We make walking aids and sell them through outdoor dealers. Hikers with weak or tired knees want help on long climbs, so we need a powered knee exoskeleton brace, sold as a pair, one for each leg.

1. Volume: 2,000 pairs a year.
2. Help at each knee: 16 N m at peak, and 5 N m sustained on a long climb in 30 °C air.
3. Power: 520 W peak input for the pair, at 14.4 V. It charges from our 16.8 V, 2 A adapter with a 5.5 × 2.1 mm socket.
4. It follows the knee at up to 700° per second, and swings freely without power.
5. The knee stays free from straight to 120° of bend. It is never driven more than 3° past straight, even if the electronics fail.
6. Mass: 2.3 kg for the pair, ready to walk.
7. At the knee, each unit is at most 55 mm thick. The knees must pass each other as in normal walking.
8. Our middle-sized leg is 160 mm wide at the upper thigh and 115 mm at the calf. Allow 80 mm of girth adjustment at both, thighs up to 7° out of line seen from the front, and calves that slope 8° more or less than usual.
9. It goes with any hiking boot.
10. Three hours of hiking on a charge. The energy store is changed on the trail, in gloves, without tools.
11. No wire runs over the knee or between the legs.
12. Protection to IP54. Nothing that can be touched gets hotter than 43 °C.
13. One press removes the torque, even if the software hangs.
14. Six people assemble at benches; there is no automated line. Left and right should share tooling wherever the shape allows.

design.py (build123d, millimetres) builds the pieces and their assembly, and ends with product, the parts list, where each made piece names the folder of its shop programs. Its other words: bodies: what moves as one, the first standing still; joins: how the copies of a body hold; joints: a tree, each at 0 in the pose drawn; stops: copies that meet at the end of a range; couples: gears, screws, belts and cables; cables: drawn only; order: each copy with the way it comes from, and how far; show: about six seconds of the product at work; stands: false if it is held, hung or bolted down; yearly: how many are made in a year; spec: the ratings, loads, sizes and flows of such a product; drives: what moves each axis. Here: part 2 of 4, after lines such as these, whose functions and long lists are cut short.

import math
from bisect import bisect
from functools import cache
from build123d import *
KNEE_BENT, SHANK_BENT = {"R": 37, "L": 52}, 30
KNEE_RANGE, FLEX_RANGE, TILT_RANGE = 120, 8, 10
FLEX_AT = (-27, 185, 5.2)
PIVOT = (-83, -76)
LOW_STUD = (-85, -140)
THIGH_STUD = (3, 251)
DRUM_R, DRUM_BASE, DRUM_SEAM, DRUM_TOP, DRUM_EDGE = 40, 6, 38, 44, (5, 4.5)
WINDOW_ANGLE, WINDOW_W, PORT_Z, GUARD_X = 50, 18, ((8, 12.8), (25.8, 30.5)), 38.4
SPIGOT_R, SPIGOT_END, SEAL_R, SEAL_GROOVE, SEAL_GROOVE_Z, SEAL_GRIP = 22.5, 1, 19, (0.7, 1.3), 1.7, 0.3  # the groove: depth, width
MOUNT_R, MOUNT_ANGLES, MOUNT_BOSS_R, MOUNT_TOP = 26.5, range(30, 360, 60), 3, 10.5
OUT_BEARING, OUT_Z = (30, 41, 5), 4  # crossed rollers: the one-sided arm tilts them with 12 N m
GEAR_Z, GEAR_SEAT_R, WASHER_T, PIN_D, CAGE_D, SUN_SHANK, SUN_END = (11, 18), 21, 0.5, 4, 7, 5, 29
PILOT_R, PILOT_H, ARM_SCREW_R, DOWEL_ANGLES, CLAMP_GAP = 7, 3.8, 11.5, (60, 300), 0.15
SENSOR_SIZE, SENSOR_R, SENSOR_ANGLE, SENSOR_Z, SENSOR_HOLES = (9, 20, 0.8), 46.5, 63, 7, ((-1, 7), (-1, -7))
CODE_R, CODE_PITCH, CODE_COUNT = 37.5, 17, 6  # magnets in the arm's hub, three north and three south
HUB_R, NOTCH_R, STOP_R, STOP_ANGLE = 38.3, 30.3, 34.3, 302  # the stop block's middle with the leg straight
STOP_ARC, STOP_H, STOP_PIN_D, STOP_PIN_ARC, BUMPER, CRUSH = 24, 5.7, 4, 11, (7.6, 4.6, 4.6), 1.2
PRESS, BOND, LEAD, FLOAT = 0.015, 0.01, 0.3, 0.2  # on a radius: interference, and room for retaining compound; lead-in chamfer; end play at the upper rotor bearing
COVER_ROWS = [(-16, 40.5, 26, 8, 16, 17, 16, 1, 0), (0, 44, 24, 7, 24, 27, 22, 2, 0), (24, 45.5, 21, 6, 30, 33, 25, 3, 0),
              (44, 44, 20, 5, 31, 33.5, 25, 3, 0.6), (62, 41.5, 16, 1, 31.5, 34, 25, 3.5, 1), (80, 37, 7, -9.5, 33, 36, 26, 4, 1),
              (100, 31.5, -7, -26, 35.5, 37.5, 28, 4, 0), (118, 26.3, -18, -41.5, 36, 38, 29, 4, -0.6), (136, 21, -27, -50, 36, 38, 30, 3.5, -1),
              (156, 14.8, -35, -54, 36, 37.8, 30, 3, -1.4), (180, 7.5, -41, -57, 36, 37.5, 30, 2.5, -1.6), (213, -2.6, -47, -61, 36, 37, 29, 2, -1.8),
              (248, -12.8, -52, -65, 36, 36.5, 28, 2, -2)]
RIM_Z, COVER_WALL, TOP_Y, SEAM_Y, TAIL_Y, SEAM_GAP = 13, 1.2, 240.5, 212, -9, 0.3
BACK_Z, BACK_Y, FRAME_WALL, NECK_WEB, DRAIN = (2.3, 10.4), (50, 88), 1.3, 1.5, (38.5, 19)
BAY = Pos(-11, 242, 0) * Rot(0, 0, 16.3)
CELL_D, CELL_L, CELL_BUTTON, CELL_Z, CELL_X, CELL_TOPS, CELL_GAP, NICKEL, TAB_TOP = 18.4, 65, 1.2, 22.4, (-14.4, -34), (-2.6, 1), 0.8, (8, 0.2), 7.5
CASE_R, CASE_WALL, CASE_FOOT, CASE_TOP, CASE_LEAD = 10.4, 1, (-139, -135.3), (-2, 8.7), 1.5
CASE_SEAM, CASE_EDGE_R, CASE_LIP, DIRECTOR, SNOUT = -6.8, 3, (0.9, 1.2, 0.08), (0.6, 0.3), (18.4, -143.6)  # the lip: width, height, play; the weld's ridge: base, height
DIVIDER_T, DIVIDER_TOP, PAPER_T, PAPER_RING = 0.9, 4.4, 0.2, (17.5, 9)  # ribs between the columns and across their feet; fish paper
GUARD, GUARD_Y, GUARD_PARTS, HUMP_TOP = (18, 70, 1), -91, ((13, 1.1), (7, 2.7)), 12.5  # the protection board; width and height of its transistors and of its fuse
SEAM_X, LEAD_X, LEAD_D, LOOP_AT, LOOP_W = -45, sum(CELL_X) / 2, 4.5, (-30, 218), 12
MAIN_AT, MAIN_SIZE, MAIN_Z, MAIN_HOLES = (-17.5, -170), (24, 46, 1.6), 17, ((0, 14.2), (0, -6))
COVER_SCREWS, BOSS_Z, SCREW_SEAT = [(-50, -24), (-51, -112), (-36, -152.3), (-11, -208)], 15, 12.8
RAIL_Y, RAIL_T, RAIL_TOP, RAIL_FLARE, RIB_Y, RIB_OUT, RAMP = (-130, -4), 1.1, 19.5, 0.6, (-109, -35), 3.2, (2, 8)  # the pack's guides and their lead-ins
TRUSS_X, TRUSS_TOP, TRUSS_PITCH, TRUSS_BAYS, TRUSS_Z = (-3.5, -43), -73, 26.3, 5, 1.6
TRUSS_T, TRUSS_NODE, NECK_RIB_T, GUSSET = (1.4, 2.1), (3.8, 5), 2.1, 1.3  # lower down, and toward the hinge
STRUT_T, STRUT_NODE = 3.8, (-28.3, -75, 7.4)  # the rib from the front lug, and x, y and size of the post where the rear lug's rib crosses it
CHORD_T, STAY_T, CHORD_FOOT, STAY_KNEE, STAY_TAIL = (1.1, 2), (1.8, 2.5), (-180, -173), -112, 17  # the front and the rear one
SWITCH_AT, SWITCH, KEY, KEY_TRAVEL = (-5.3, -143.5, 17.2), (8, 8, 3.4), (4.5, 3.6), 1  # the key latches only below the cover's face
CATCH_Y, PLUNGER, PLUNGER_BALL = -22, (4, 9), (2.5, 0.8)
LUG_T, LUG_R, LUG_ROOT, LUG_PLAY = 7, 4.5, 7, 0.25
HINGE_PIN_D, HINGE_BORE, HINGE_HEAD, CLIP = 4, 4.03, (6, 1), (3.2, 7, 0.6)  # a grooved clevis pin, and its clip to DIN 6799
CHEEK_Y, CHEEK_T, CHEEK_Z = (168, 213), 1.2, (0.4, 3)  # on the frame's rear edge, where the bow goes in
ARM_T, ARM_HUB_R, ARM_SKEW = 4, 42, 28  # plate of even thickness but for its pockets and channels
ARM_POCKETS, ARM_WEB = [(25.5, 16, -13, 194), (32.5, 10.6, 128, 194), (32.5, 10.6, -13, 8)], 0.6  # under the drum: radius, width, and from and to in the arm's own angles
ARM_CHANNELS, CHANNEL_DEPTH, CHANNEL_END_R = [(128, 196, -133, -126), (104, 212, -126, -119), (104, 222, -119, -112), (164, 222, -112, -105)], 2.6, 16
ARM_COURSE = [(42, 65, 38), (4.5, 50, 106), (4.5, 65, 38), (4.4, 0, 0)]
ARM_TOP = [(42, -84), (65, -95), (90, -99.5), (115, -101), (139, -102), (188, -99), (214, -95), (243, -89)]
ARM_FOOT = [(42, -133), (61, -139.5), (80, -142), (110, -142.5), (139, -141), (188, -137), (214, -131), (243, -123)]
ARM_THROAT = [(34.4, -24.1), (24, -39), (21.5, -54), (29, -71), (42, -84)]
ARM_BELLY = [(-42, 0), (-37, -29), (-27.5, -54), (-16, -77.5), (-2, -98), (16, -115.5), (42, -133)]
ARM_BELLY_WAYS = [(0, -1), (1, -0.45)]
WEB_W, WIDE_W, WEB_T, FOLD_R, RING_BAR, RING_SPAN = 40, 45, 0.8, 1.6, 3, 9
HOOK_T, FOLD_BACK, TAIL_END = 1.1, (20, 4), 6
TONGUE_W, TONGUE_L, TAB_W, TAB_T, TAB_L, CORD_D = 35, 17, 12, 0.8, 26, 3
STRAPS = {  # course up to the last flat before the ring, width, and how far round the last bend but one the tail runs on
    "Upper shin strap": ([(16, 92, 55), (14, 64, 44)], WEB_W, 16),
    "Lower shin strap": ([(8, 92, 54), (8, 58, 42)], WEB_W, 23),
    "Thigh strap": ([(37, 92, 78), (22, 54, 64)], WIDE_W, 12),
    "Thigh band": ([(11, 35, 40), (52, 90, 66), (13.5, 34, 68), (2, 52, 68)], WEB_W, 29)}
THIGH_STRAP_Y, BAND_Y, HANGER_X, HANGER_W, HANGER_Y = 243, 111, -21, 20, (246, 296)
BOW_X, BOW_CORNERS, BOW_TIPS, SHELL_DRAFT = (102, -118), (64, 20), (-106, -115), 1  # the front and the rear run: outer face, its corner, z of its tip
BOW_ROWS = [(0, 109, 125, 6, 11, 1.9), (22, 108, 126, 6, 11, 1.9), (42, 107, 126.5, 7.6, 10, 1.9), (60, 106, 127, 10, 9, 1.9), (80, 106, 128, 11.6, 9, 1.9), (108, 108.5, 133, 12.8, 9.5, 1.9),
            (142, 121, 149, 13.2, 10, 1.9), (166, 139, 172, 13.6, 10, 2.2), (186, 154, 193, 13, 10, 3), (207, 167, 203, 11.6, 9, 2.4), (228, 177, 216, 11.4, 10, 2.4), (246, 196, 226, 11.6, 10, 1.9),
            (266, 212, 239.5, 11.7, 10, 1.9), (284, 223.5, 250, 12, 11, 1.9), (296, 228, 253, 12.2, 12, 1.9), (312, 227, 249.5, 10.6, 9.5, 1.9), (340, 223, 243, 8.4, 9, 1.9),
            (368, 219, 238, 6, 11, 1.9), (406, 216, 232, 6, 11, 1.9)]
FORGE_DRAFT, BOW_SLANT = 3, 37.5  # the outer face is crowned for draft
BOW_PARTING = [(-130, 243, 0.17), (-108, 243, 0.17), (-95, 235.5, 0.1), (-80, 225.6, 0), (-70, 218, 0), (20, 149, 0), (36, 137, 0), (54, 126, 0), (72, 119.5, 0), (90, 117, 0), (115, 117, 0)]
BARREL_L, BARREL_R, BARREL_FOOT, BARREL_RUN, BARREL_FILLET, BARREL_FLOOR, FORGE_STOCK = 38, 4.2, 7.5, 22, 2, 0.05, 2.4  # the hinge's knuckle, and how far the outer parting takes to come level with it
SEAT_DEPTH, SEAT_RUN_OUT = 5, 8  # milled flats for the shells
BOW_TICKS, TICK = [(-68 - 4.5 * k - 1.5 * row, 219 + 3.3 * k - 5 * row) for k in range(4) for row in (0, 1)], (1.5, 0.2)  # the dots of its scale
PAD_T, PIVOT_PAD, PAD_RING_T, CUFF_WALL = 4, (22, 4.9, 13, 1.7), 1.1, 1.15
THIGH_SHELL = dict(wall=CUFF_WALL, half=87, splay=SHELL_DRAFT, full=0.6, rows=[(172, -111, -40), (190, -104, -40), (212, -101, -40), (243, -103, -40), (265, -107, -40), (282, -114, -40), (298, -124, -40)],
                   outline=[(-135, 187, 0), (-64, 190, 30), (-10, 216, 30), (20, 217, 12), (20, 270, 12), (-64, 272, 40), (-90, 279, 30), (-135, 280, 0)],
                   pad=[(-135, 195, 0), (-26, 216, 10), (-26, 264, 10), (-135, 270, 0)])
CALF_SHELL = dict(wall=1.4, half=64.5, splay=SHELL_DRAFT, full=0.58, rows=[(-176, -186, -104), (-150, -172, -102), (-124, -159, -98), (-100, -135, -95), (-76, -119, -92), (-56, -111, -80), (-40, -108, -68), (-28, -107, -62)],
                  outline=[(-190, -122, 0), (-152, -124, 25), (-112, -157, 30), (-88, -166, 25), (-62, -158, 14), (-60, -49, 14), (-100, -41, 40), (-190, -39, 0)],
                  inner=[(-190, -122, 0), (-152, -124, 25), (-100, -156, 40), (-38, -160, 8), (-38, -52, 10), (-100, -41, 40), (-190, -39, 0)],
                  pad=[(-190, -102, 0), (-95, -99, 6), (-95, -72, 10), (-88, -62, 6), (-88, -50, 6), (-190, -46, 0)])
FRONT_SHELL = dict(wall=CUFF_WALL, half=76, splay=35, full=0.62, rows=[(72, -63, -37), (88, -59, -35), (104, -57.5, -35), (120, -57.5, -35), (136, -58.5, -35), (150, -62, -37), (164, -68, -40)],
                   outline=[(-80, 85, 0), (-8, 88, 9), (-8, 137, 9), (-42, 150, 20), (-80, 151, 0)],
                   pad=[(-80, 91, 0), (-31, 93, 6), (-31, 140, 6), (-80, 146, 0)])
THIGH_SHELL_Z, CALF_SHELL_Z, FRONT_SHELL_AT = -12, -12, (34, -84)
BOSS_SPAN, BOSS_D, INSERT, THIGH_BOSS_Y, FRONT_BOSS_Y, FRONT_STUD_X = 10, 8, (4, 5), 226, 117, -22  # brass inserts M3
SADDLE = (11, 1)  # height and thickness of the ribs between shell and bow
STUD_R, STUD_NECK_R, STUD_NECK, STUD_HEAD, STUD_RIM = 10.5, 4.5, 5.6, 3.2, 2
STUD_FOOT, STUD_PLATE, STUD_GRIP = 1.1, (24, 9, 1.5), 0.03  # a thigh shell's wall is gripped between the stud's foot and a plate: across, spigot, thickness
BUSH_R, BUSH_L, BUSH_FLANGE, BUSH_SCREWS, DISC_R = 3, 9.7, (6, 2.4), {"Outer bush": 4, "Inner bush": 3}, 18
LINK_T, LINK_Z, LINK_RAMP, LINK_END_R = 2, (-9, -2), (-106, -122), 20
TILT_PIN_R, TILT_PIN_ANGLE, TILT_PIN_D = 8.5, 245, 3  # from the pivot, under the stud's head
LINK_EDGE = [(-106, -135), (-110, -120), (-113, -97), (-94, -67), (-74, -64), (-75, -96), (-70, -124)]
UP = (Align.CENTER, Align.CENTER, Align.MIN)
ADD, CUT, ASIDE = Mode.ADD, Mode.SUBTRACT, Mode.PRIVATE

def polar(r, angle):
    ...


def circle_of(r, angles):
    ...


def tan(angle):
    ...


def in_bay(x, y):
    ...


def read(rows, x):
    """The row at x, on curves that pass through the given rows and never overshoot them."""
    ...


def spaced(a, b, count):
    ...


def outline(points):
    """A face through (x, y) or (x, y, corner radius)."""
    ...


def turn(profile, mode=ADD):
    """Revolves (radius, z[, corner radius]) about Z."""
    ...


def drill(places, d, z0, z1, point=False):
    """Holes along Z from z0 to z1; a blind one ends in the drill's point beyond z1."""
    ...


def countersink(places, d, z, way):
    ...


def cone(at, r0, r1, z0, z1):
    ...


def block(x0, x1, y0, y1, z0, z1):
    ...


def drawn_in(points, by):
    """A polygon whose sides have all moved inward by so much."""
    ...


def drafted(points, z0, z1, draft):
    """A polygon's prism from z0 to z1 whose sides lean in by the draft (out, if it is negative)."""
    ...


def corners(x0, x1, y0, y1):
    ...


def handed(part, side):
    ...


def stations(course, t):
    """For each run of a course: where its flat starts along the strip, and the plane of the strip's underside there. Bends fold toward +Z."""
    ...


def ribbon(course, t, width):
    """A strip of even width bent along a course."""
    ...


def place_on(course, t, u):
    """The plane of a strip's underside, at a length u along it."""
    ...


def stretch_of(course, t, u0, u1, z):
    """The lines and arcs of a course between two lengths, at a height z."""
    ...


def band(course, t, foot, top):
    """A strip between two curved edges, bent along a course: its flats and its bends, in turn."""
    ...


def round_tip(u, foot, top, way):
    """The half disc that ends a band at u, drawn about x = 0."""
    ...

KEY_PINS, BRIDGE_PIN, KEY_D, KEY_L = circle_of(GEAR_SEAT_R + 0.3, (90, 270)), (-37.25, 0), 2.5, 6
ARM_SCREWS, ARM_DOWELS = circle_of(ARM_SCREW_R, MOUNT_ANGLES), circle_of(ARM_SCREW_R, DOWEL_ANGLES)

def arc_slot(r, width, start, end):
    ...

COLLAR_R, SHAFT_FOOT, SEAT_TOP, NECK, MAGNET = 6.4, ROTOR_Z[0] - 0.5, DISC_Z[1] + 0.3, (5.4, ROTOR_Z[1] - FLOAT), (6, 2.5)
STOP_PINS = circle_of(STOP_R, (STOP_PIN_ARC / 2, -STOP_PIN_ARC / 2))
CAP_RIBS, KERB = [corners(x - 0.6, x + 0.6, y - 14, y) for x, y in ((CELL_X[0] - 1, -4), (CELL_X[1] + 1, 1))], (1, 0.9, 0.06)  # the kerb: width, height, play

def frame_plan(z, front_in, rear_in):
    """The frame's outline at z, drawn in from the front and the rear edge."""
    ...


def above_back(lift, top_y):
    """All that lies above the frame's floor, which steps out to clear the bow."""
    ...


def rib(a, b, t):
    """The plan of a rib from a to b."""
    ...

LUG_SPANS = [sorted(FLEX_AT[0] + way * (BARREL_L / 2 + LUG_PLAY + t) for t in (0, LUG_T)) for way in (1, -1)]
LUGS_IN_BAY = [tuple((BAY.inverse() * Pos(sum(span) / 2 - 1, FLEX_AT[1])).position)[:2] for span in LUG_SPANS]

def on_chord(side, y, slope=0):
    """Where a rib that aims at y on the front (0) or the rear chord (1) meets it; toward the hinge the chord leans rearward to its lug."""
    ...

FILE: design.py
def truss_ribs():
    """Crossed ribs at 45 degrees between two chords, with their thickness: an open tray alone has no stiffness in twist. The uppermost pair starts at the lugs."""
    width, foot, found = TRUSS_X[0] - TRUSS_X[1], TRUSS_TOP - TRUSS_BAYS * TRUSS_PITCH, []
    for k in range(-1, TRUSS_BAYS):
        for side, slope, under_lug in ((0, 1, LUG_R), (1, -1, LUG_ROOT + 1)):
            y, (lug_x, lug_y) = TRUSS_TOP - (k + side / 2) * TRUSS_PITCH, LUGS_IN_BAY[side]
            start = (lug_x + 1.5, lug_y - under_lug) if k < 0 else on_chord(side, y, slope)
            end = on_chord(1 - side, y - width, slope) if y - width > foot else (TRUSS_X[side] - slope * (y - foot), foot)
            found.append([start, end, STRUT_T if k < 0 and not side else TRUSS_T[k < 1]])
    return found


def gussets(plans):
    """They blunt the sharp corners between ribs, which would be blades of the die."""
    with BuildSketch(mode=ASIDE) as s:
        for plan in plans:
            Polygon(*plan, align=None)
    found = []
    for pocket in s.sketch.faces().sort_by(SortBy.AREA)[-1].inner_wires():
        ring = [edge @ 0 for edge in pocket.order_edges()]
        for a, b, c in zip(ring[-1:] + ring, ring, ring[1:] + ring[:1]):
            u, v = (a - b).normalized(), (c - b).normalized()
            found += [drawn_in([b + w * (GUSSET / (u - v).length) for w in (Vector(), u, v)], -0.15)] if u.get_angle(v) < 70 else []
    return found


def truss_nodes():
    """Posts that fill the corners where the ribs cross; the ejectors push on them."""
    (front, rear), step = TRUSS_X, TRUSS_PITCH / 2
    posts = [(x, y, TRUSS_NODE[k < 2]) for k in range(TRUSS_BAYS - 1) for x, y in ((front - step, TRUSS_TOP - step - k * TRUSS_PITCH), (rear + step, TRUSS_TOP - k * TRUSS_PITCH)) if y < TRUSS_TOP]
    return [corners(x - size / 2, x + size / 2, y - size / 2, y + size / 2) for x, y, size in posts + [STRUT_NODE]]


def bow_sweep():
    """The room that the bow needs at each end of its flex. Its crown meets the ribs below the hinge, and the cheek above it."""
    x, y, z = FLEX_AT
    band = Pos(x, y) * Rot(0, 0, -BOW_SLANT) * drafted(corners(-130, 150, -38, 90), -1, RIM_Z, 76)
    return [band & Pos(*FLEX_AT) * Rot(way * FLEX_RANGE, 0, 0) * block(-50, 90, *sorted((0, way * 90)), -20, 0.03 - z) for way in (-1, 1)]


@cache
def leg_side_ribs():
    """The chords run on into the lugs as stays, and die away above them."""
    y = FLEX_AT[1]
    chords = [[(side, foot), (side, STAY_KNEE), t] for side, foot, t in zip(TRUSS_X, CHORD_FOOT, CHORD_T)]
    stays = [[(side, STAY_KNEE - 1), lug, t] for side, lug, t in zip(TRUSS_X, LUGS_IN_BAY, STAY_T)]
    tails = [[lug, (lug[0] + lean, lug[1] + STAY_TAIL), t] for lug, lean, t in zip(LUGS_IN_BAY, (2, 6), STAY_T)]
    fade = Solid.extrude(Plane.YZ.offset(-70) * outline([(y + 2, 0), (y + STAY_TAIL + 3, 0), (y + STAY_TAIL + 3, RIM_Z)]), (90, 0, 0))
    plans = [rib(*row) for row in truss_ribs() + chords + stays + tails] + truss_nodes()
    plans += gussets(plans)
    with BuildPart(mode=ASIDE) as p:
        add([BAY * drafted(plan, TRUSS_Z, RIM_Z, -1) for plan in plans])
        add([above_back(0.5, TOP_Y), *bow_sweep(), fade, block(-90, 90, -30, BACK_Y[0] + 6, 0, RIM_Z)], mode=CUT)
        add(Solid.make_loft([frame_plan(1, 0.9, 0.9), frame_plan(RIM_Z, 0.5, 0.5)], ruled=True), mode=Mode.INTERSECT)
    return p.part


@cache
def neck_ribs():
    """Where the floor is low, the same ribs stand on its outer side."""
    with BuildPart(mode=ASIDE) as p:
        add([BAY * drafted(rib(a, b, NECK_RIB_T), BACK_Z[1] + FRAME_WALL - 0.1, 0, -1) for a, b, _ in truss_ribs()])
        add(above_back(0.5, TOP_Y), mode=Mode.INTERSECT)
        add(Solid.extrude(Face(frame_plan(0, 1.5, 1.5)), (0, 0, RIM_Z)), mode=Mode.INTERSECT)
        add([block(-90, 90, BACK_Y[1], TOP_Y, 0, RIM_Z), frame_well(), SENSOR_AT * drafted(corners(-9, 6, -11, 11), -0.3, 9, -5)], mode=CUT)
    return p.part


def rails():
    """They guide the pack's flat sides, and their upper ends flare."""
    (low, high), found = RAIL_Y, []
    for x, way in ((CELL_X[0] + CASE_R + 0.3, 1), (CELL_X[1] - CASE_R - 0.3, -1)):
        plan = [(x, low), (x + way * RAIL_T, low), (x + way * RAIL_T, high - RAMP[1]), (x + way * (RAIL_T + RAIL_FLARE), high), (x + way * RAIL_FLARE, high), (x, high - RAMP[1])]
        found.append(BAY * drafted(plan, RAIL_TOP, BACK_Z[1] + 1, -1))
    return found


def frame_bosses():
    found = [cone(in_bay(*at), 4.1, 3.6, 2, BOSS_Z) for at in COVER_SCREWS] + [cone(at, 2.7, 2.2, 2, top) for at, top, _ in board_screws()]
    x, y, _ = SWITCH_AT
    switch_back = BAY * drafted(corners(x - 2.2, x, y - 3, y + 3.5), BACK_Z[1] + 1, 20, 0.7)
    return [boss & above_back(0.7, TOP_Y) for boss in found] + rails() + [switch_back, *neck_ribs().solids()]


SENSOR_AT = Rot(0, 0, SENSOR_ANGLE) * Pos(SENSOR_R, 0, SENSOR_Z)
PLUNGER_AT, PLUNGER_BOSS_Z = in_bay(LEAD_X, CATCH_Y), 5


def board_screws():
    """Place, seat and end of each thread; only the main board's are blind."""
    main = [in_bay(MAIN_AT[0] + u, MAIN_AT[1] + v) for u, v in MAIN_HOLES]
    sensor = [tuple((SENSOR_AT * Pos(*at)).position)[:2] for at in SENSOR_HOLES]
    return [(at, top, floor) for found, top, floor in ((main, MAIN_Z, MAIN_Z - 4.4), (sensor, SENSOR_Z, BACK_Z[0])) for at in found]


HINGE_AXIS, HINGE_REACH = Pos(*FLEX_AT) * Rot(0, 90, 0), BARREL_L / 2 + LUG_PLAY + LUG_T
HINGE_END = HINGE_AXIS * Rot(180, 0, 0) * Pos(0, 0, HINGE_REACH)
PIN_WAY, PIN_WAY_D, PIN_WAY_L = HINGE_END * Pos(0, 0, 7), HINGE_HEAD[0] + 0.4, 6.8  # for the pin's head, through the cheek


def hinge_lugs():
    _, y, z = FLEX_AT
    side = outline([(y - LUG_ROOT, BACK_Z[1] + 1), (y - LUG_R + 0.9, z - LUG_R, LUG_R - 0.4), (y + LUG_R - 0.9, z - LUG_R, LUG_R - 0.4), (y + LUG_ROOT, BACK_Z[1] + 1)])
    return [Solid.extrude(Plane.YZ.offset(a - 1) * side, (LUG_T + 2, 0, 0)) & drafted(corners(a, b, y - 12, y + 12), BACK_Z[1] + 1, 0, 2) for a, b in LUG_SPANS]


def hinge_cheek():
    (low, high), root = CHEEK_Y, BACK_Z[1] + 1
    plan = [(read(COVER_ROWS, y)[3] + 0.5 + inset, y) for y, inset in ((low - 1, 0), (high + 1, 0), (high + 1, CHEEK_T), (low - 1, CHEEK_T))]
    side = outline([(low, root), (low + 1.5, CHEEK_Z[0], 5), (FLEX_AT[1] + 3, CHEEK_Z[0], 10), (high - 1, CHEEK_Z[1], 3), (high, root)])
    return (drafted(plan, 0, root, -1) & Solid.extrude(Plane.YZ.offset(-70) * side, (25, 0, 0))) - bow_sweep()[1]


def plunger_boss():
    return cone(PLUNGER_AT, 4.2, 4, BACK_Z[1] + 1, PLUNGER_BOSS_Z)


def frame_pockets():
    """Cored from the leg side: the web at the neck, the hub between its screws, and the seats of the cover's screws."""
    web = drafted([(-13, 40.5), (-5, 42.5), (5, 42.5), (3.8, 53), (1.6, 62), (-3.2, 62), (-3.4, 55), (-9.5, 45.5)], 2, RIM_Z - NECK_WEB, 2)
    hub = [Rot(0, 0, angle) * drafted([(24.2, -7), (reach - 3, -reach / 3), (reach - 1, -5), (reach - 1, 5), (reach - 3, reach / 3), (24.2, 7)], 0, MOUNT_SEAT + 0.3, 5)
           for angle in (WINDOW_ANGLE + a + 30 for a in MOUNT_ANGLES) for reach in [NOTCH_R - 0.5 if STOP_ENDS[1] - 20 < angle < STOP_ENDS[0] + 20 else HUB_R - 1]]
    return [web, *hub] + [cone(in_bay(*at), 2.75, 2.3, 2, SCREW_SEAT) for at in COVER_SCREWS]


def rim_ramp():
    """The rim falls toward the top, so that the battery's cap rides up on it."""
    low = RIM_Z - 0.9
    return Solid.extrude(Plane.YZ.offset(-120) * outline([(TOP_Y - 2 * RAMP[1], 2 * RIM_Z - low), (TOP_Y, low), (TOP_Y + 20, low), (TOP_Y + 20, 2 * RIM_Z - low)]), (200, 0, 0))


@cache
def frame_outside():
    return (Solid.make_loft([frame_plan(2, 0.4, 0.4), frame_plan(RIM_Z, 0, 0)], ruled=True) & above_back(0, TOP_Y)) - rim_ramp()


@cache
def frame_room():
    return Solid.make_loft([frame_plan(3, 2.6, 2.6), frame_plan(RIM_Z + 1, 2, 2)], ruled=True) & above_back(FRAME_WALL, TOP_Y + 2)


HUB_STOCK = 0.5  # for machining


def frame_well():
    return cone((0, 0), DRUM_R + 0.25, DRUM_R + 0.7, DRUM_BASE + HUB_STOCK, RIM_Z + 2)


def frame_hub():
    """As cast, with a flat where the stop's notch will be."""
    hub = turn([(SPIGOT_R - 0.8, SPIGOT_END), (HUB_R - 0.2, SPIGOT_END), (HUB_R, DRUM_BASE + HUB_STOCK), (SPIGOT_R - HUB_STOCK, DRUM_BASE + HUB_STOCK)], ASIDE)
    return hub & drafted(corners(-50, 50, -NOTCH_R - 0.02, 50), SPIGOT_END - 1, RIM_Z, -0.6)


@cache
def frame_casting():
    with BuildPart() as p:
        add(frame_outside())
        add([frame_room().cut(cone((0, 0), DRUM_R + 0.5, DRUM_R + 0.3, 0, DRUM_BASE + HUB_STOCK)), frame_well(), cone((0, 0), SPIGOT_R + 2, SPIGOT_R + 3, 0, 10)], mode=CUT)
        add([frame_hub(), plunger_boss(), *frame_bosses(), *hinge_lugs(), hinge_cheek(), leg_side_ribs()])
        add(frame_pockets(), mode=CUT)
    return p.part


STOP_ENDS, BUMPER_TOP = (STOP_ANGLE, STOP_ANGLE - KNEE_RANGE), BUMPER[2] + 0.2
MOUNT_SCREWS, MOUNT_SEAT = circle_of(MOUNT_R, [a + WINDOW_ANGLE for a in MOUNT_ANGLES]), 4.2


def stop_notch(depth):
    """The stop block's way round the hub, and so much further at each end."""
    ends = [(angle + way * STOP_ARC / 2, way * depth) for angle, way in zip(STOP_ENDS, (1, -1))]
    a, b = ([Vector(r, beyond).rotate(Axis.Z, angle) for r in (math.sqrt(NOTCH_R ** 2 - beyond ** 2), DRUM_R + 2)] for angle, beyond in ends)
    middle = sum(STOP_ENDS) / 2
    face = Face(Wire([Edge.make_three_point_arc(a[0], polar(NOTCH_R, middle), b[0]), Edge.make_line(*b), Edge.make_three_point_arc(b[1], polar(DRUM_R + 2, middle), a[1]), Edge.make_line(*a)]))
    return face.fillet_2d(1.1, [face.vertices().sort_by_distance(v[0])[0] for v in (a, b)])


@cache
def make_thigh_frame(side="R"):
    with BuildPart() as p:
        add(frame_casting())
        drill([(0, 0)], 2 * DRUM_R + 0.2, DRUM_BASE, RIM_Z + 1)
        drill([(0, 0)], 2 * SPIGOT_R, 0, DRUM_BASE)
        extrude(stop_notch(BUMPER[1]), BUMPER_TOP, dir=(0, 0, 1), mode=CUT)
        extrude(stop_notch(CRUSH), DRUM_BASE, dir=(0, 0, 1), mode=CUT)
        drill(MOUNT_SCREWS, 3.4, 0, DRUM_BASE)
        drill(MOUNT_SCREWS, 6, 0, MOUNT_SEAT)
        drill([in_bay(*at) for at in COVER_SCREWS], 2.5, SCREW_SEAT, BOSS_Z)
        drill([DRAIN], 2.5, 0, DRUM_BASE)
        drill([PLUNGER_AT], PLUNGER[0], PLUNGER_BOSS_Z, RIM_Z)
        for at, top, floor in board_screws():
            drill([at], 2, top, floor)
            drill([at], 1.6, top, floor - 0.8, point=True)
        drill([HINGE_AXIS], HINGE_BORE, HINGE_REACH + 0.5, -HINGE_REACH - 0.5)
        drill([PIN_WAY], PIN_WAY_D, 0, -PIN_WAY_L)
    return handed(p.part, side)


SOCKET, SOCKET_WAIST, SOCKET_TAIL = (16, 7, 7.4), (14.2, 5.4), 1.5  # five blades at 2.5; the case's wall lies in the waist
PACK_SEAL, CORE_D, CORE_Z, GASKET = (6.9, 15.4, 1.5), 2, 5, (11.2, 3.8, 1.5)  # round the lead's cores and round the blades
CASE_DRAFT, CASE_SIDES = 0.7, (CELL_X[0] + CASE_R, CELL_X[1] - CASE_R)
CELL_FEET = [(x, top - (k + 1) * CELL_L - k * CELL_GAP) for x, top in zip(CELL_X, CELL_TOPS) for k in (0, 1)]


def case_plan(inset):
    """The battery's case at its seam, in the battery's frame. A snout at its foot holds the socket."""
    spread = -CASE_SEAM * tan(CASE_DRAFT)
    (front, rear), (foot, heel), (wide, tip), lead = (CASE_SIDES[0] + spread, CASE_SIDES[1] - spread), CASE_FOOT, SNOUT, CASE_LEAD
    fore, aft, gusset = MAIN_AT[0] + wide / 2, MAIN_AT[0] - wide / 2, 4 - 0.4 * min(inset, CASE_WALL)
    return drawn_in([(front, CASE_TOP[0]), (rear, CASE_TOP[1]), (rear, heel + 1.6 * lead), (rear + 1.6 * lead, heel), (aft - gusset, heel), (aft, heel - gusset), (aft, tip), (fore, tip),
                     (fore, foot), (front, foot + front - fore)], inset)


def lid_body(inset):
    """It is round over the cells, with a hump for the protection board, and its snout is bevelled to lead in."""
    (front, rear), r, foot = (CASE_SIDES[0] - inset, CASE_SIDES[1] + inset), CASE_R - inset, CASE_SEAM - bool(inset)
    arch = outline([(front + 1, foot), (front + 1, 0), (front + 0.01, 0), (front + 0.01, r, r - 0.01), (rear - 0.01, r, r - 0.01), (rear - 0.01, 0), (rear - 1, 0), (rear - 1, foot)])
    tip, lead = SNOUT[1] + inset, CASE_LEAD - 0.6 * inset
    nose = outline([(20, foot - 1), (20, r + 1), (tip + lead + 1, r + 1), (tip - 1, r - lead - 1), (tip - 1, foot - 1)])
    x, y = (size / 2 + CASE_WALL + 0.2 - inset for size in GUARD[:2])
    hump = drafted(corners(LEAD_X - x, LEAD_X + x, GUARD_Y - y, GUARD_Y + y), HUMP_TOP - inset, r - 0.6, -3)
    body = Solid.extrude(Plane.XZ.offset(-20) * arch, (0, -170, 0)) & drafted(case_plan(inset), foot, CASE_R + 1, CASE_DRAFT) & Solid.extrude(Plane.YZ * nose, (-60, 0, 0))
    return body.fuse(hump)


def tray_body(inset):
    (front, rear), floor, top = (CASE_SIDES[0] - inset + 0.2, CASE_SIDES[1] + inset - 0.2), inset - CASE_R, CASE_SEAM + bool(inset)
    trough = outline([(front, top), (front, floor, CASE_EDGE_R - inset), (rear, floor, CASE_EDGE_R - inset), (rear, top)])
    tip, lead = SNOUT[1] + inset, CASE_LEAD - 0.6 * inset
    nose = outline([(20, top + 1), (20, floor - 1), (tip + lead + 1, floor - 1), (tip - 1, floor + lead + 1), (tip - 1, top + 1)])
    return Solid.extrude(Plane.XZ.offset(-20) * trough, (0, -170, 0)) & drafted(case_plan(inset), top, -CASE_R - 1, CASE_DRAFT) & Solid.extrude(Plane.YZ * nose, (-60, 0, 0))


def lid_notches():
    """For the socket's waist, and for the seal round the lead."""
    (x, z), seal = SOCKET_WAIST, PACK_SEAL[0] / 2 - 0.05
    return [drafted(corners(MAIN_AT[0] - x / 2 - 0.03, MAIN_AT[0] + x / 2 + 0.03, SNOUT[1] - 1, SNOUT[1] + 3), z / 2 + 0.03, CASE_SEAM - 0.5, -CASE_DRAFT),
            drafted(corners(LEAD_X - seal, LEAD_X + seal, 0, 7), CASE_SEAM + PACK_SEAL[1] - 0.1, CASE_SEAM - 0.5, -0.5)]


def lid_kerbs():
    wide, high, play = KERB
    return [drafted(drawn_in(plan, -play - wide), CASE_R + high, CASE_R - 0.3, -2) - drafted(drawn_in(plan, -play), CASE_R, CASE_R + 2 * high, -2) for plan in CAP_RIBS]


def case_dent(wall):
    """The groove for the plunger's ball; its flanks are at 45 degrees."""
    return drafted(corners(LEAD_X - 3 - wall, LEAD_X + 3 + wall, CATCH_Y - 1.4 - 1.4 * wall, CATCH_Y + 1.4 + 1.4 * wall), -CASE_R - 0.1, PLUNGER_BALL[1] + wall - CASE_R, 45)


def tray_ribs(welded):
    """The lip that locates the lid, whose play the weld's melt fills; the socket's pedestal; a wall between the two columns, and one across the bare tab at the foot of each."""
    (wide, high, play), t, floor = CASE_LIP, DIVIDER_T, CASE_WALL - CASE_R - 0.3
    lip = drafted(case_plan(CASE_WALL + (0.015 if welded else play)), CASE_SEAM, CASE_SEAM + high, CASE_DRAFT if welded else 2)
    lip = lip.cut(drafted(case_plan(CASE_WALL + play + wide), CASE_SEAM + high, floor, 1), drafted(corners(LEAD_X - PACK_SEAL[0] / 2 - 1, LEAD_X + PACK_SEAL[0] / 2 + 1, -1, 9), CASE_SEAM, 0, -1))
    x = SOCKET_WAIST[0] / 2
    pedestal = drafted(corners(MAIN_AT[0] - x, MAIN_AT[0] + x, SNOUT[1] + 0.06, SNOUT[1] + CASE_WALL), -SOCKET_WAIST[1] / 2 - 0.03, CASE_SEAM, -CASE_DRAFT)
    feet = [y - NICKEL[1] - 0.3 for _, y in CELL_FEET[1::2]]
    walls = [corners(LEAD_X - t / 2, LEAD_X + t / 2, feet[0] - t, CELL_TOPS[0] - 2), corners(LEAD_X, CELL_X[0] + 6, feet[0] - t, feet[0]), corners(CELL_X[1] - 6, LEAD_X, feet[1] - t, feet[1])]
    return [lip, pedestal, *[drafted(wall, DIVIDER_TOP, floor, -0.5) for wall in walls]]


def tray_room():
    """The lip's foot reaches down to the floor."""
    wide, high, play = CASE_LIP
    return (tray_body(CASE_WALL) & drafted(case_plan(CASE_WALL + play + wide), CASE_SEAM + high, -CASE_R, 1)).cut(case_dent(CASE_WALL))


def weld_ridge():
    """The energy director on the tray's rim, which melts in the ultrasonic weld."""
    (base, high), edge = DIRECTOR, (CASE_WALL - DIRECTOR[0]) / 2
    lean = math.degrees(math.atan2(base / 2 - 0.03, high))
    ridge = drafted(case_plan(edge), CASE_SEAM, CASE_SEAM + high, lean) - drafted(case_plan(edge + base), CASE_SEAM, CASE_SEAM + high, -lean)
    return ridge - lid_notches()[1]


@cache
def make_battery_lid(side="R"):
    with BuildPart() as p:
        add([lid_body(0), *lid_kerbs()])
        add([lid_body(CASE_WALL), *lid_notches()], mode=CUT)
    return handed(p.part, side)


@cache
def make_battery_tray(side="R", welded=True):
    with BuildPart() as p:
        add(tray_body(0))
        add([tray_room(), case_dent(0)], mode=CUT)
        add(tray_ribs(welded) + [weld_ridge()] * (not welded))
    return handed(p.part, side)


def make_pack_seal():
    with BuildPart() as p:
        Box(*PACK_SEAL, align=UP)
        drill([(0, CORE_Z)], CORE_D - 0.1, 0, PACK_SEAL[2])
    return p.part


def make_blade_gasket():
    """Drawn free: the seated pack squeezes it by a third."""
    with BuildPart() as p:
        Box(HEADER[0], SOCKET[2] - 0.6, GASKET[2], align=UP)
        Box(*GASKET, align=UP, mode=CUT)
    return p.part


# ---- Lower arm and calf. The arm's own X runs rearward, square to its bends; its outer face is z = 0
ARM_AT = Location(Plane((0, 0, 0), x_dir=polar(1, 180 - ARM_SKEW), z_dir=(0, 0, -1)))
TILT_PIN_AT = Pos(*PIVOT) * Rot(0, 0, TILT_PIN_ANGLE) * Pos(TILT_PIN_R, 0)
STOP_AT = Rot(0, 0, STOP_ANGLE - SHANK_BENT)
ARM_PIVOT, ARM_TILT_PIN, *ARM_STOP_PINS = (tuple((ARM_AT.inverse() * at).position)[:2] for at in (Pos(*PIVOT), TILT_PIN_AT, *[STOP_AT * Pos(*p) for p in STOP_PINS]))
ARM_MAGNETS = circle_of(CODE_R, [180 - ARM_SKEW - SENSOR_ANGLE + SHANK_BENT - CODE_PITCH * (k + 0.5) for k in range(CODE_COUNT)])
ARM_END, ARM_TIP = stations(ARM_COURSE, ARM_T)[-1]
ARM_SPAN = ARM_TIP.position.Z


def arm_plate():
    throat, belly = Edge.make_spline(ARM_THROAT), Edge.make_spline(ARM_BELLY, ARM_BELLY_WAYS)
    return Face(Wire([Edge.make_three_point_arc(belly @ 0, (0, ARM_HUB_R), throat @ 0), throat, Edge.make_line(throat @ 1, belly @ 1), belly]))


def arm_channel(u0, u1, foot, top):
    """Its ends run out on the cutter's radius."""
    floor, r = ARM_T - CHANNEL_DEPTH, CHANNEL_END_R
    ends = [Edge.make_three_point_arc(*[(place_on(ARM_COURSE, ARM_T, u) * Pos(x, 0, floor + z)).position for x, z in ((0, 0), (way * r, r), (0, 2 * r))]) for u, way in ((u0, -1), (u1, 1))]
    plan = Face(Wire([*stretch_of(ARM_COURSE, ARM_T, u0, u1, floor), *stretch_of(ARM_COURSE, ARM_T, u0, u1, floor + 2 * r), *ends]))
    return Solid.extrude(Pos(0, foot, 0) * plan, (0, top - foot, 0))

@cache
def make_lower_arm(side="R"):
    with BuildPart() as p:
        extrude(arm_plate(), ARM_T, dir=(0, 0, 1))
        add(band(ARM_COURSE, ARM_T, ARM_FOOT, ARM_TOP)[1:])
        add(ARM_TIP * Solid.extrude(round_tip(ARM_END, ARM_FOOT, ARM_TOP, 1), (0, 0, ARM_T)))
        drill([(0, 0)], 2 * PILOT_R, 0, ARM_T)
        drill(ARM_SCREWS, 3.4, 0, ARM_T)
        countersink(ARM_SCREWS, 6.72, ARM_T, -1)
        drill(ARM_DOWELS, 3.02, 0, ARM_T)
        drill(ARM_STOP_PINS, STOP_PIN_D - 0.02, 0, ARM_T)
        drill([ARM_TILT_PIN], TILT_PIN_D - 0.02, 0, ARM_T)
        for pocket in ARM_POCKETS:
            extrude(arc_slot(*pocket), ARM_T - ARM_WEB, dir=(0, 0, 1), mode=CUT)
        add([arm_channel(*row) for row in ARM_CHANNELS], mode=CUT)
        drill([ARM_PIVOT], 4.2, 0, ARM_T + 0.5)
        drill(ARM_MAGNETS, MAGNET[0] + 0.1, 0, ARM_T)
        drill([ARM_PIVOT], BUSH_SCREWS["Inner bush"], ARM_SPAN - ARM_T - 0.5, ARM_SPAN)
    return handed(p.part, side)


def link_side(lift):
    """The link seen from behind: it steps out below the arm. All that lies under its face, less the lift."""
    (high, low), (z0, z1) = LINK_RAMP, LINK_Z
    side = [(-50, z0 - lift), (high, z0 - lift, 12), (low, z1 - lift, 12), (-175, z1 - lift), (-175, -30), (-50, -30)]
    return Solid.extrude(Plane.YZ.offset(-135) * outline(side), (90, 0, 0))


def link_prism():
    x, y = LOW_STUD
    with BuildSketch(Plane.XY.offset(-16), mode=ASIDE) as s:
        add(outline([(*at, r) for at, r in zip(LINK_EDGE, (0, 60, 10, 12, 8, 60, 0))]))
        with Locations((x, y)):
            Circle(LINK_END_R)
    return Solid.extrude(s.sketch.face(), (0, 0, 16))


def link_bosses():
    hollow = cone(LOW_STUD, 8, 8.2, CALF_SHELL_Z, LINK_Z[1] - 1).cut(cone(LOW_STUD, 6.2, 6, CALF_SHELL_Z, LINK_Z[1] - 1))
    return [hollow, cone(LOW_STUD, 3.9, 4.1, CALF_SHELL_Z, LINK_Z[1] - 1), cone(PIVOT, 5.2, 5.1, LINK_Z[0] - 1, -ARM_T - 0.2),
            TILT_PIN_AT * drafted(corners(-5, 3.4, -4.6, 4.6), LINK_Z[0] - 1, -ARM_T - 0.2, 1)]


def tilt_slot():
    """The arm's pin meets its ends."""
    reach = TILT_PIN_R * math.sin(math.radians(TILT_RANGE)) + TILT_PIN_D / 2
    return TILT_PIN_AT * drafted(corners(-1.9, 1.7, -reach, reach), CALF_SHELL_Z, 0, -0.5)


@cache
def make_side_link(side="R"):
    with BuildPart() as p:
        add(link_prism() & link_side(0))
        add(link_side(LINK_T), mode=CUT)
        add(link_bosses())
        add(tilt_slot(), mode=CUT)
        drill([PIVOT], 2 * BUSH_R + 0.2, CALF_SHELL_Z, 0)
        add(cone(LOW_STUD, 2.3, 2.15, CALF_SHELL_Z, 0), mode=CUT)
    return handed(p.part, side)


STUD_THREAD, STUD_HOLE, STUD_BORE = 5.6, 6.7, 4.3  # M4


def make_stud(foot=0):
    """On a thigh shell it has a foot as wide as its head."""
    neck, top = foot + STUD_NECK, foot + STUD_NECK + STUD_HEAD
    base = [(STUD_R, 0), (STUD_R, foot), (STUD_NECK_R, foot)] if foot else [(STUD_NECK_R, 0)]
    with BuildPart() as p:
        turn([(0, 0), *base, (STUD_NECK_R, neck), (STUD_R - 0.3, top - STUD_RIM), (STUD_R, top - STUD_RIM + 0.3), (STUD_R, top, 1.2), (0, top)])
        drill([(0, 0)], 4, 0, foot + STUD_THREAD)
        drill([(0, 0)], 3.3, 0, foot + STUD_HOLE, point=True)
    return p.part


def make_stud_plate():
    """Its spigot meets the stud's foot, so that the screw clamps metal, and the wall only lies snug between them."""
    (across, spigot, t), top = STUD_PLATE, CUFF_WALL - STUD_GRIP
    with BuildPart() as p:
        turn([(STUD_BORE / 2, -t), (across / 2, -t), (across / 2, 0), (spigot / 2, 0), (spigot / 2, top), (STUD_BORE / 2, top)])
        countersink([(0, 0)], HEADS["ISO10642"][4][0], -t, 1)
    return p.part


def make_bush(name):
    """Its screw clamps it to the arm, and the calf shell turns on its shoulder."""
    (r, t), bore = BUSH_FLANGE, BUSH_SCREWS[name] / 2 + 0.1
    with BuildPart() as p:
        turn([(bore, 0), (r, 0), (r, t), (BUSH_R, t), (BUSH_R, t + BUSH_L - 0.2), (BUSH_R - 0.2, t + BUSH_L), (bore, t + BUSH_L)])
        countersink([(0, 0)], HEADS["ISO10642"][BUSH_SCREWS[name]][0], 0, 1)
    return p.part


DISC_H = 6.9


def make_pivot_disc():
    """It keeps the calf shell off the arm's inner tip."""
    with BuildPart() as p:
        turn([(BUSH_R + 0.1, 0), (BUSH_R + 2, 0), (BUSH_R + 2.1, DISC_H - 2.2), (DISC_R - 1, 0.8), (DISC_R, 0.8), (DISC_R - 0.1, 2.6), (BUSH_R + 2.2, DISC_H), (BUSH_R + 0.1, DISC_H)])
    return p.part


def make_pivot_pad():
    """A foam cup over each bush and screw head inside a shell."""
    d, t, bore, deep = PIVOT_PAD
    with BuildPart() as p:
        turn([(bore / 2, 0), (d / 2, 0), (d / 2 - 1, t, 2), (0, t), (0, deep), (bore / 2 - 0.2, deep)])
    return p.part


# ---- Thigh cuff. The bow's course runs from its front tip round the outer side to the rear, and turns its Z toward the leg
BOW_COURSE = [(-BOW_TIPS[0] - BOW_CORNERS[0], 90, BOW_CORNERS[0]), (BOW_X[0] - BOW_X[1] - sum(BOW_CORNERS), 90 - SHELL_DRAFT, BOW_CORNERS[1]), (-BOW_TIPS[1] - BOW_CORNERS[1], 0, 0)]
BOW_STATIONS = stations(BOW_COURSE, 0)
BOW_AT, BOW_END = Pos(BOW_X[0], 0, BOW_TIPS[0]) * Rot(0, -90, 0), BOW_STATIONS[-1][0]
THIGH_SHELL_AT = Pos(0, 0, THIGH_SHELL_Z) * Rot(0, SHELL_DRAFT, 0) * Pos(0, 0, -THIGH_SHELL["half"])
CALF_SHELL_AT = Pos(0, 0, CALF_SHELL_Z) * Rot(0, SHELL_DRAFT, 0) * Pos(0, 0, -CALF_SHELL["half"])
FRONT_AT = Pos(FRONT_SHELL_AT[0], 0, FRONT_SHELL_AT[1]) * Rot(0, 180, 0)


def facing(at, way):
    return Location(Plane(at, x_dir=(0, 1, 0), z_dir=way))


# Where the shells' screws meet the bow: on its milled seats, Z toward the leg
REAR_X = (THIGH_SHELL_AT.inverse() * BOW_AT * BOW_STATIONS[2][1] * Pos(0, 0, SEAT_DEPTH)).position.X
REAR_SEATS = [THIGH_SHELL_AT * facing((REAR_X, THIGH_BOSS_Y, z), (1, 0, 0)) for z in (BOSS_SPAN, -BOSS_SPAN)]
FRONT_SEATS = [facing((BOW_X[0] - SEAT_DEPTH, FRONT_BOSS_Y, FRONT_SHELL_AT[1] + z), (-1, 0, 0)) for z in (BOSS_SPAN, -BOSS_SPAN)]
SEAT_SPAN = (-BOSS_D / 2 - 0.2, 2 * BOSS_SPAN + 30)
SHELL_SCREWS = [at * Pos(0, 0, -SEAT_DEPTH) * Rot(180, 0, 0) for at in REAR_SEATS + FRONT_SEATS]


def parting_y(x, z=0):
    _, y, fall = read(BOW_PARTING, x)
    return y + fall * z


def barrel_parting():
    """On the outer face the parting lies level along the knuckle: its corners as (x, y), from the rear."""
    x, y, _ = FLEX_AT
    level, end = BARREL_L / 2 + FORGE_STOCK, BARREL_L / 2 + FORGE_STOCK + BARREL_RUN
    return [(x - end, parting_y(x - end)), (x - level, y), (x + level, y), (x + end, parting_y(x + end))]


def crown_y(x, z=0):
    rows = barrel_parting()
    return read(rows, x)[1] if rows[0][0] < x < rows[-1][0] else parting_y(x, z)


def bow_at(u):
    return BOW_AT * place_on(BOW_COURSE, 0, u)


def bow_section(u):
    """A thin skin and a deep rib; both draw from the parting toward each edge."""
    (_, foot, top, depth, high, skin), at, lean = read(BOW_ROWS, u), bow_at(u), tan(FORGE_DRAFT)
    crown, crest = (line(*tuple((at * Pos(0, 0, z)).position)[::2]) for line, z in ((crown_y, 0), (parting_y, depth)))
    halves = []
    for edge, way in ((top, 1), (foot, -1)):
        face, shoulder = lambda y: abs(y - crown) * lean, crest + way * high / 2
        lip, flange = face(edge) + skin, edge - shoulder
        root = lip + 0.06 * abs(flange)
        tip, flank = (edge, lip - skin / 2), (shoulder, root + 0.55 * (depth - root))
        halves.append(([*[(y, face(y)) for y in (crown + way, edge - 2 * way, edge)], tip],
                       [tip, (edge, lip), (edge - 0.25 * flange, lip + 0.015 * abs(flange)), (shoulder + 0.2 * flange, root), (shoulder + 0.1 * way, root + 0.3 * (depth - root)), flank],
                       [flank, (shoulder - 0.05 * way, root + 0.7 * (depth - root)), (shoulder - 0.2 * way, depth - lean * high / 2), (crest + way, depth - lean)]))
    (upper_face, upper_back, upper_rib), (lower_face, lower_back, lower_rib) = halves
    nets = [[*upper_face[::-1], (crown, 0), *lower_face], lower_back, [*lower_rib, (crest, depth), *upper_rib[::-1]], upper_back[::-1]]
    return Wire([Edge.make_bspline([(at * Pos(0, *p)).position for p in net], [0] * 4 + list(range(1, len(net) - 3)) + [len(net) - 3] * 4, 3) for net in nets])


def bow_tips():
    """What is left off the band's ends to round them."""
    found = []
    for u, way in ((0, 1), (BOW_END, -1)):
        _, foot, top, *_ = read(BOW_ROWS, u)
        r, y = (top - foot) / 2 + 1.5, (top + foot) / 2
        tip = outline(corners(-4, r, y - r - 3, y + r + 3)) - Pos(r + 0.5, y) * Face(Wire.make_circle(r))
        found.append(bow_at(u) * Rot(0, 90 - 90 * way, 0) * Solid.extrude(Pos(0, 0, -10) * tip.faces()[0], (0, 0, 20)))
    return found


def bow_barrel(stock):
    """The knuckle; as forged, its ends are drafted."""
    (x, y, z), half = FLEX_AT, BARREL_L / 2 + stock
    flank = [(y + BARREL_FOOT, -1.4), (y + BARREL_FOOT, -0.7), (y + BARREL_R + 0.7, -0.1, 3.2), (y + BARREL_R, z + BARREL_R - 0.15, BARREL_R - 0.5)]
    side = outline(flank + [(y, z + BARREL_R)] + [(2 * y - v, *rest) for v, *rest in flank[::-1]])
    plan = [(x + a * (half - (BARREL_FOOT + 3) * tan(3) * abs(b)), y + b * (BARREL_FOOT + 3)) for a, b in ((1, -1), (1, 0), (1, 1), (-1, 1), (-1, 0), (-1, -1))]
    return Solid.extrude(Plane.YZ.offset(x - half - 1) * side, (2 * half + 2, 0, 0)) & drafted(plan, -2, z + BARREL_R + 1, 0)


@cache
def bow_forging():
    joints = [u + end for (length, *_), (u, _) in zip(BOW_COURSE, BOW_STATIONS) for end in (0, length)]
    skin = [face for a, b in zip(joints, joints[1:]) for face in Shell.make_loft([bow_section(u) for u in spaced(a, b, max(7, round((b - a) / 6)))]).faces()]
    with BuildPart(mode=ASIDE) as p:
        add(Solid(Shell(skin + [Face(bow_section(u)) for u in (0, BOW_END)])))
        add(bow_tips(), mode=CUT)
        add(bow_barrel(FORGE_STOCK))
    return p.part


def seat_planes():
    """At each inner screw: X toward the leg, Y toward the bow's tip."""
    return [Plane(a.position, x_dir=a.z_axis.direction, z_dir=a.z_axis.direction.cross(b.position - a.position)) for a, b in (REAR_SEATS, FRONT_SEATS)]


def seat_cuts():
    """From each tip to past its inner boss, where the cutter runs out."""
    (start, tip), r = SEAT_SPAN, SEAT_RUN_OUT
    plan = outline([(0, start - r, r), (2 * r + 1, start - r, r), (2 * r + 1, tip), (0, tip)])
    return [Solid.extrude(at.offset(-15) * plan, 30 * at.z_dir) for at in seat_planes()]


def barrel_cuts():
    """Its ends are milled, with a fillet at the root."""
    x, y, _ = FLEX_AT
    ends = [outline([(x + way * BARREL_L / 2, RIM_Z), (x + way * BARREL_L / 2, BARREL_FLOOR, BARREL_FILLET), (x + way * (BARREL_L / 2 + 6), BARREL_FLOOR), (x + way * (BARREL_L / 2 + 6), RIM_Z)]) for way in (1, -1)]
    return [Solid.extrude(Plane.XZ.offset(-y - 12) * end, (0, -24, 0)) for end in ends]


TICK_SEATS = [Pos(x, y, -abs(y - crown_y(x)) * tan(FORGE_DRAFT)) for x, y in BOW_TICKS]


@cache
def make_thigh_bow(side="R"):
    with BuildPart() as p:
        add(bow_forging())
        add(seat_cuts() + barrel_cuts(), mode=CUT)
        drill([HINGE_AXIS], HINGE_BORE, BARREL_L / 2, -BARREL_L / 2)
        drill(SHELL_SCREWS, 3.4, 1, -SEAT_DEPTH - 1)
        with Locations(*SHELL_SCREWS):
            add(cone((0, 0), HEADS["ISO10642"][3][0] / 2, 1, 0, 1 - HEADS["ISO10642"][3][0] / 2), mode=CUT)
        drill(TICK_SEATS, TICK[0], 0.3, -TICK[1], point=True)
    return handed(p.part, side)


def wall_at(shell, x, way, inset=0):
    """The plane of a shell's side wall at x: X along it toward the opening, Z outward."""
    z = shell["half"] + x * tan(shell["splay"])
    along, out = polar(1, shell["splay"]), polar(1, shell["splay"] + 90)
    return Location(Plane((x, 0, way * z), x_dir=(along[0], 0, way * along[1]), z_dir=(out[0], 0, way * out[1]))) * Pos(0, 0, -inset)


def shell_body(shell, inset):
    """All that a shell's outer face encloses, or its inner one."""
    rows, mouth, sections = shell["rows"], max(p[0] for p in shell.get("inner", shell["outline"])) + 20 + inset, []
    for y in spaced(rows[0][0], rows[-1][0], 12):
        _, crown, start = read(rows, y)
        crown += inset * math.hypot(1, read(rows, y + 0.5)[1] - read(rows, y - 0.5)[1])
        side = lambda x: Vector(x, y, shell["half"] + x * tan(shell["splay"]) - inset * math.hypot(1, tan(shell["splay"])))
        tip, knee, bend = Vector(crown, y, 0), side(crown), side(start)
        net = [side(mouth), bend, bend + (knee - bend) * shell["full"], tip + (knee - tip) * shell["full"], tip]
        twin = [Vector(v.X, v.Y, -v.Z) for v in net]
        sections.append(Wire([Edge.make_line(*net[:2]), Edge.make_bezier(*net[1:]), Edge.make_bezier(*twin[:0:-1]), Edge.make_line(twin[1], twin[0]), Edge.make_line(twin[0], net[0])]))
    return Solid.make_loft(sections)


def shell_prism(points, inner=None):
    """What a shell's edges enclose; its inner wall may have an outline of its own."""
    if inner:
        return Solid.extrude(Pos(0, 0, 3) * outline(points), (0, 0, 150)).fuse(Solid.extrude(Pos(0, 0, 3) * outline(inner), (0, 0, -150))).solid()
    return Solid.extrude(Pos(0, 0, -150) * outline(points), (0, 0, 300))


def shell_bosses(face_x, y):
    """The two bosses and the frame of ribs that stand on the bow, so that the shell can't rock; and the holes for the inserts."""
    at, (high, t) = [Pos(face_x, y, z) * Rot(0, 90, 0) for z in (BOSS_SPAN, -BOSS_SPAN)], SADDLE
    ribs = [corners(-BOSS_SPAN - 4, BOSS_SPAN + 4, v - t / 2, v + t / 2) for v in ((high - t) / 2, (t - high) / 2)] + [corners(x - t / 2, x + t / 2, t / 2 - high / 2, high / 2 - t / 2) for x in (BOSS_SPAN, -BOSS_SPAN)]
    return ([a * cone((0, 0), BOSS_D / 2, BOSS_D / 2 + 0.3, 0, 20) for a in at] + [Pos(face_x, y, 0) * Rot(0, 90, 0) * drafted(rib, 0, 20, -0.6) for rib in ribs],
            [a * turn([(0, 0), (INSERT[0] / 2, 0), (INSERT[0] / 2, INSERT[1]), (INSERT[0] / 2 + 0.25, 22), (0, 22)], ASIDE).solid() for a in at])


def moulded_shell(shell, bosses=((), ()), holes=()):
    with BuildPart() as p:
        add([shell_body(shell, 0) & shell_prism(shell["outline"], shell.get("inner")), *bosses[0]])
        add([shell_body(shell, shell["wall"]), *bosses[1]], mode=CUT)
        for at, d in holes:
            add(Solid.make_cylinder(d / 2, shell["wall"] + 2, Plane(at).offset(-shell["wall"] - 1)), mode=CUT)
    return p.part


def both_walls(shell, x, y):
    return [Pos(0, y, 0) * wall_at(shell, x, way) for way in (1, -1)]


def along_wall(x):
    return x * math.cos(math.radians(SHELL_DRAFT))


THIGH_BOSSES, FRONT_BOSSES = (REAR_X, THIGH_BOSS_Y), ((FRONT_AT.inverse() * FRONT_SEATS[0]).position.X, FRONT_BOSS_Y)
THIGH_HOLES = [(at, STUD_PLATE[1] + 0.1) for at in both_walls(THIGH_SHELL, along_wall(THIGH_STUD[0]), THIGH_STUD[1])]
FRONT_HOLES = [(at, STUD_PLATE[1] + 0.1) for at in both_walls(FRONT_SHELL, FRONT_STUD_X, BAND_Y)]
CALF_HOLES = [(CALF_SHELL_AT.inverse() * at, d) for at, d in ((Pos(*PIVOT, CALF_SHELL_Z), 2 * BUSH_R + 0.2), (Pos(*LOW_STUD, CALF_SHELL_Z), 4.2),
                                                              (Pos(*PIVOT, CALF_SHELL_Z - 2 * (CALF_SHELL["half"] + PIVOT[0] * tan(SHELL_DRAFT))) * Rot(180, 0, 0), 2 * BUSH_R + 0.3))]


def make_thigh_shell():
    return moulded_shell(THIGH_SHELL, shell_bosses(*THIGH_BOSSES), THIGH_HOLES)


def make_front_shell():
    return moulded_shell(FRONT_SHELL, shell_bosses(*FRONT_BOSSES), FRONT_HOLES)


def make_calf_shell(side="R"):
    return handed(moulded_shell(CALF_SHELL, holes=CALF_HOLES), side)


# ---- Webbing and foam
def strap_course(name):
    """Out to the ring, round its bar, and back on itself."""
    (out, _, tail), (turn_in, r), flat = STRAPS[name], FOLD_BACK, 12
    (_, _, wide), (between, angle, radius) = out[-2:]
    sweep, slope = FOLD_R + r + WEB_T, math.radians(turn_in)
    dip = (2 * FOLD_R - HOOK_T - sweep * (1 - math.cos(slope))) / math.sin(slope)
    return [*out, (flat, -180 - turn_in, FOLD_R), (dip, turn_in, r), (flat - sweep * math.sin(slope) - dip * math.cos(slope), -angle, radius + WEB_T + HOOK_T),
            (between, -tail, wide + WEB_T + HOOK_T), (TAIL_END, 0, 0)]


def strap_seams(name):
    """A row of stitches across the tail's end."""
    half = STRAPS[name][1] / 2 - 4
    return [(len(strap_course(name)) - 1, TAIL_END / 2, y) for y in spaced(-half, half, 9)]


TONGUE_COURSE = [(TONGUE_L - 1.6, 180, FOLD_R), (TONGUE_L, 180, FOLD_R), (1.1, 0, 0)]
TAB_COURSE = [(TAB_L, 200, FOLD_R), (6.6, -20, 3), (TAB_L - 8.2, 0, 0)]
LOOP_COURSE = [(5, 90, 0.8), (4.2, 25, 3), (8.5, -25, 6), (6, -180, 4.55), (6, -25, 6), (8.5, 25, 3), (4.2, 90, 0.8), (5, 0, 0)]
HANGER_COURSE = [(HANGER_Y[1] - HANGER_Y[0], 200, FOLD_R), (4, -20, 4), (10, 0, 0)]


# The needle's holes: the run of the course, and x and y on it
TONGUE_SEAMS = [(run, x, y) for run, rows in ((0, (5, 10)), (1, (5.4, 10.4))) for x in rows for y in spaced(-14, 14, 9)]
TAB_SEAMS = [(run, x, y) for run, row in ((0, spaced(2.5, 15, 6)), (2, spaced(2.8, 15.3, 6))) for x in row for y in (-4, 4)]


def webbing(course, t, width, seams=()):
    with BuildPart() as p:
        add(ribbon(course, t, width))
        if seams:
            drill([stations(course, t)[run][1] * Pos(x, y) for run, x, y in seams], t, 0, t)
    return p.part


def make_strap(name):
    return webbing(strap_course(name), WEB_T, STRAPS[name][1], strap_seams(name))


def make_strap_tongue():
    return webbing(TONGUE_COURSE, WEB_T, TONGUE_W, TONGUE_SEAMS)


def make_release_tab():
    return webbing(TAB_COURSE, TAB_T, TAB_W, TAB_SEAMS)


def make_pull_loop():
    return webbing(LOOP_COURSE, TAB_T, LOOP_W)


def make_hanger_strap():
    return webbing(HANGER_COURSE, WEB_T, HANGER_W)


def make_pad(shell):
    with BuildPart() as p:
        add(shell_body(shell, shell["wall"]) & shell_prism(shell["pad"]))
        add(shell_body(shell, shell["wall"] + PAD_T), mode=CUT)
    return p.part


# ---- Bought parts, to their catalogue sizes
HEADS = {"ISO4762": {3: (5.5, 3, 2.5)}, "ISO10642": {3: (6.72, 1.86, 2), 4: (8.96, 2.48, 2.5)}, "ISO7380": {4: (7.6, 2.2, 2.5)}, "ISO7045": {2: (4, 1.6, 0)}, "TAPPING": {2.2: (4.2, 1.8, 0)}}

SCREWS = {"Carrier screw": ("ISO10642", 3, 8), "Board screw": ("ISO7045", 2, 4), "Main board screw": ("ISO7045", 2, 5), "Mount screw": ("ISO4762", 3, 6), "Cover screw": ("TAPPING", 2.2, 9.5),
          "Arm screw": ("ISO10642", 3, 10), "Pivot screw": ("ISO10642", 4, 20), "Long stud screw": ("ISO7380", 4, 16), "Stud screw": ("ISO10642", 4, 8),
          "Inner pivot screw": ("ISO10642", 3, 16), "Shell screw": ("ISO10642", 3, 10)}
DOWELS = {"Ring pin": (KEY_D, KEY_L), "Bridge pin": (KEY_D, KEY_L), "Planet pin": (PIN_D, 16), "Arm dowel": (3, 10), "Stop pin": (STOP_PIN_D, 8),
          "Tilt pin": (TILT_PIN_D, 8)}


def make_screw(standard, d, length):
    across, high, key = HEADS[standard][d]
    shank = [(0, -length), (d / 2 - 0.12 * d, -length), (d / 2, 0.12 * d - length)]
    head = {"ISO4762": [(d / 2, 0), (across / 2, 0), (across / 2, high - 0.3), (across / 2 - 0.3, high)], "ISO10642": [(d / 2, -high), (across / 2, 0)]}.get(
        standard, [(d / 2, 0), (across / 2, 0), (across / 2, 0.25 * high), (0.42 * across, 0.7 * high), (0.27 * across, high)])
    top = head[-1][1]
    with BuildPart() as p:
        turn([*shank, *head, (0, top)])
        with BuildSketch(Plane.XY.offset(top)):
            if key:
                RegularPolygon(key / 2, 6, major_radius=False)
            else:
                Rectangle(0.55 * across, 0.5)
                Rectangle(0.5, 0.55 * across)
        extrude(amount=-0.6 * high, mode=CUT)
    return p.part


def make_round(d, length, bore=0, edge=0.1):
    """A dowel, magnet, washer or cage, standing on z = 0."""
    with BuildPart() as p:
        turn([(bore / 2, 0), (d / 2 - edge, 0), (d / 2, edge), (d / 2, length - edge), (d / 2 - edge, length), (bore / 2, length)])
    return p.part


def make_bearing_ring(size, outer):
    """The balls or rollers and the shields are counted with the outer ring."""
    bore, outside, width = size
    land = (outside - bore) / (5 if size == OUT_BEARING else 6)
    with BuildPart() as p:
        if outer:
            turn([(outside / 2 - 0.15, 0), (outside / 2, 0.15), (outside / 2, width - 0.15), (outside / 2 - 0.15, width), (outside / 2 - land, width), (outside / 2 - land, width - 0.3), (bore / 2 + land + 0.02, width - 0.3),
                  (bore / 2 + land + 0.02, 0.3), (outside / 2 - land, 0.3), (outside / 2 - land, 0)])
        else:
            turn([(bore / 2 + 0.15, 0), (bore / 2 + land, 0), (bore / 2 + land, width), (bore / 2 + 0.15, width), (bore / 2, width - 0.15), (bore / 2, 0.15)])
    return p.part


def make_hinge_pin():
    """Its head bears on z = 0."""
    (head, high), (groove, _, clip), r, grip = HINGE_HEAD, CLIP, HINGE_PIN_D / 2 - 0.005, 2 * HINGE_REACH + 0.1
    with BuildPart() as p:
        turn([(0, -high), (head / 2, -high), (head / 2, 0), (r, 0), (r, grip), (groove / 2, grip), (groove / 2, grip + clip + 0.05), (r, grip + clip + 0.05), (r, grip + 1.6), (r - LEAD, grip + 1.9), (0, grip + 1.9)])
    return p.part
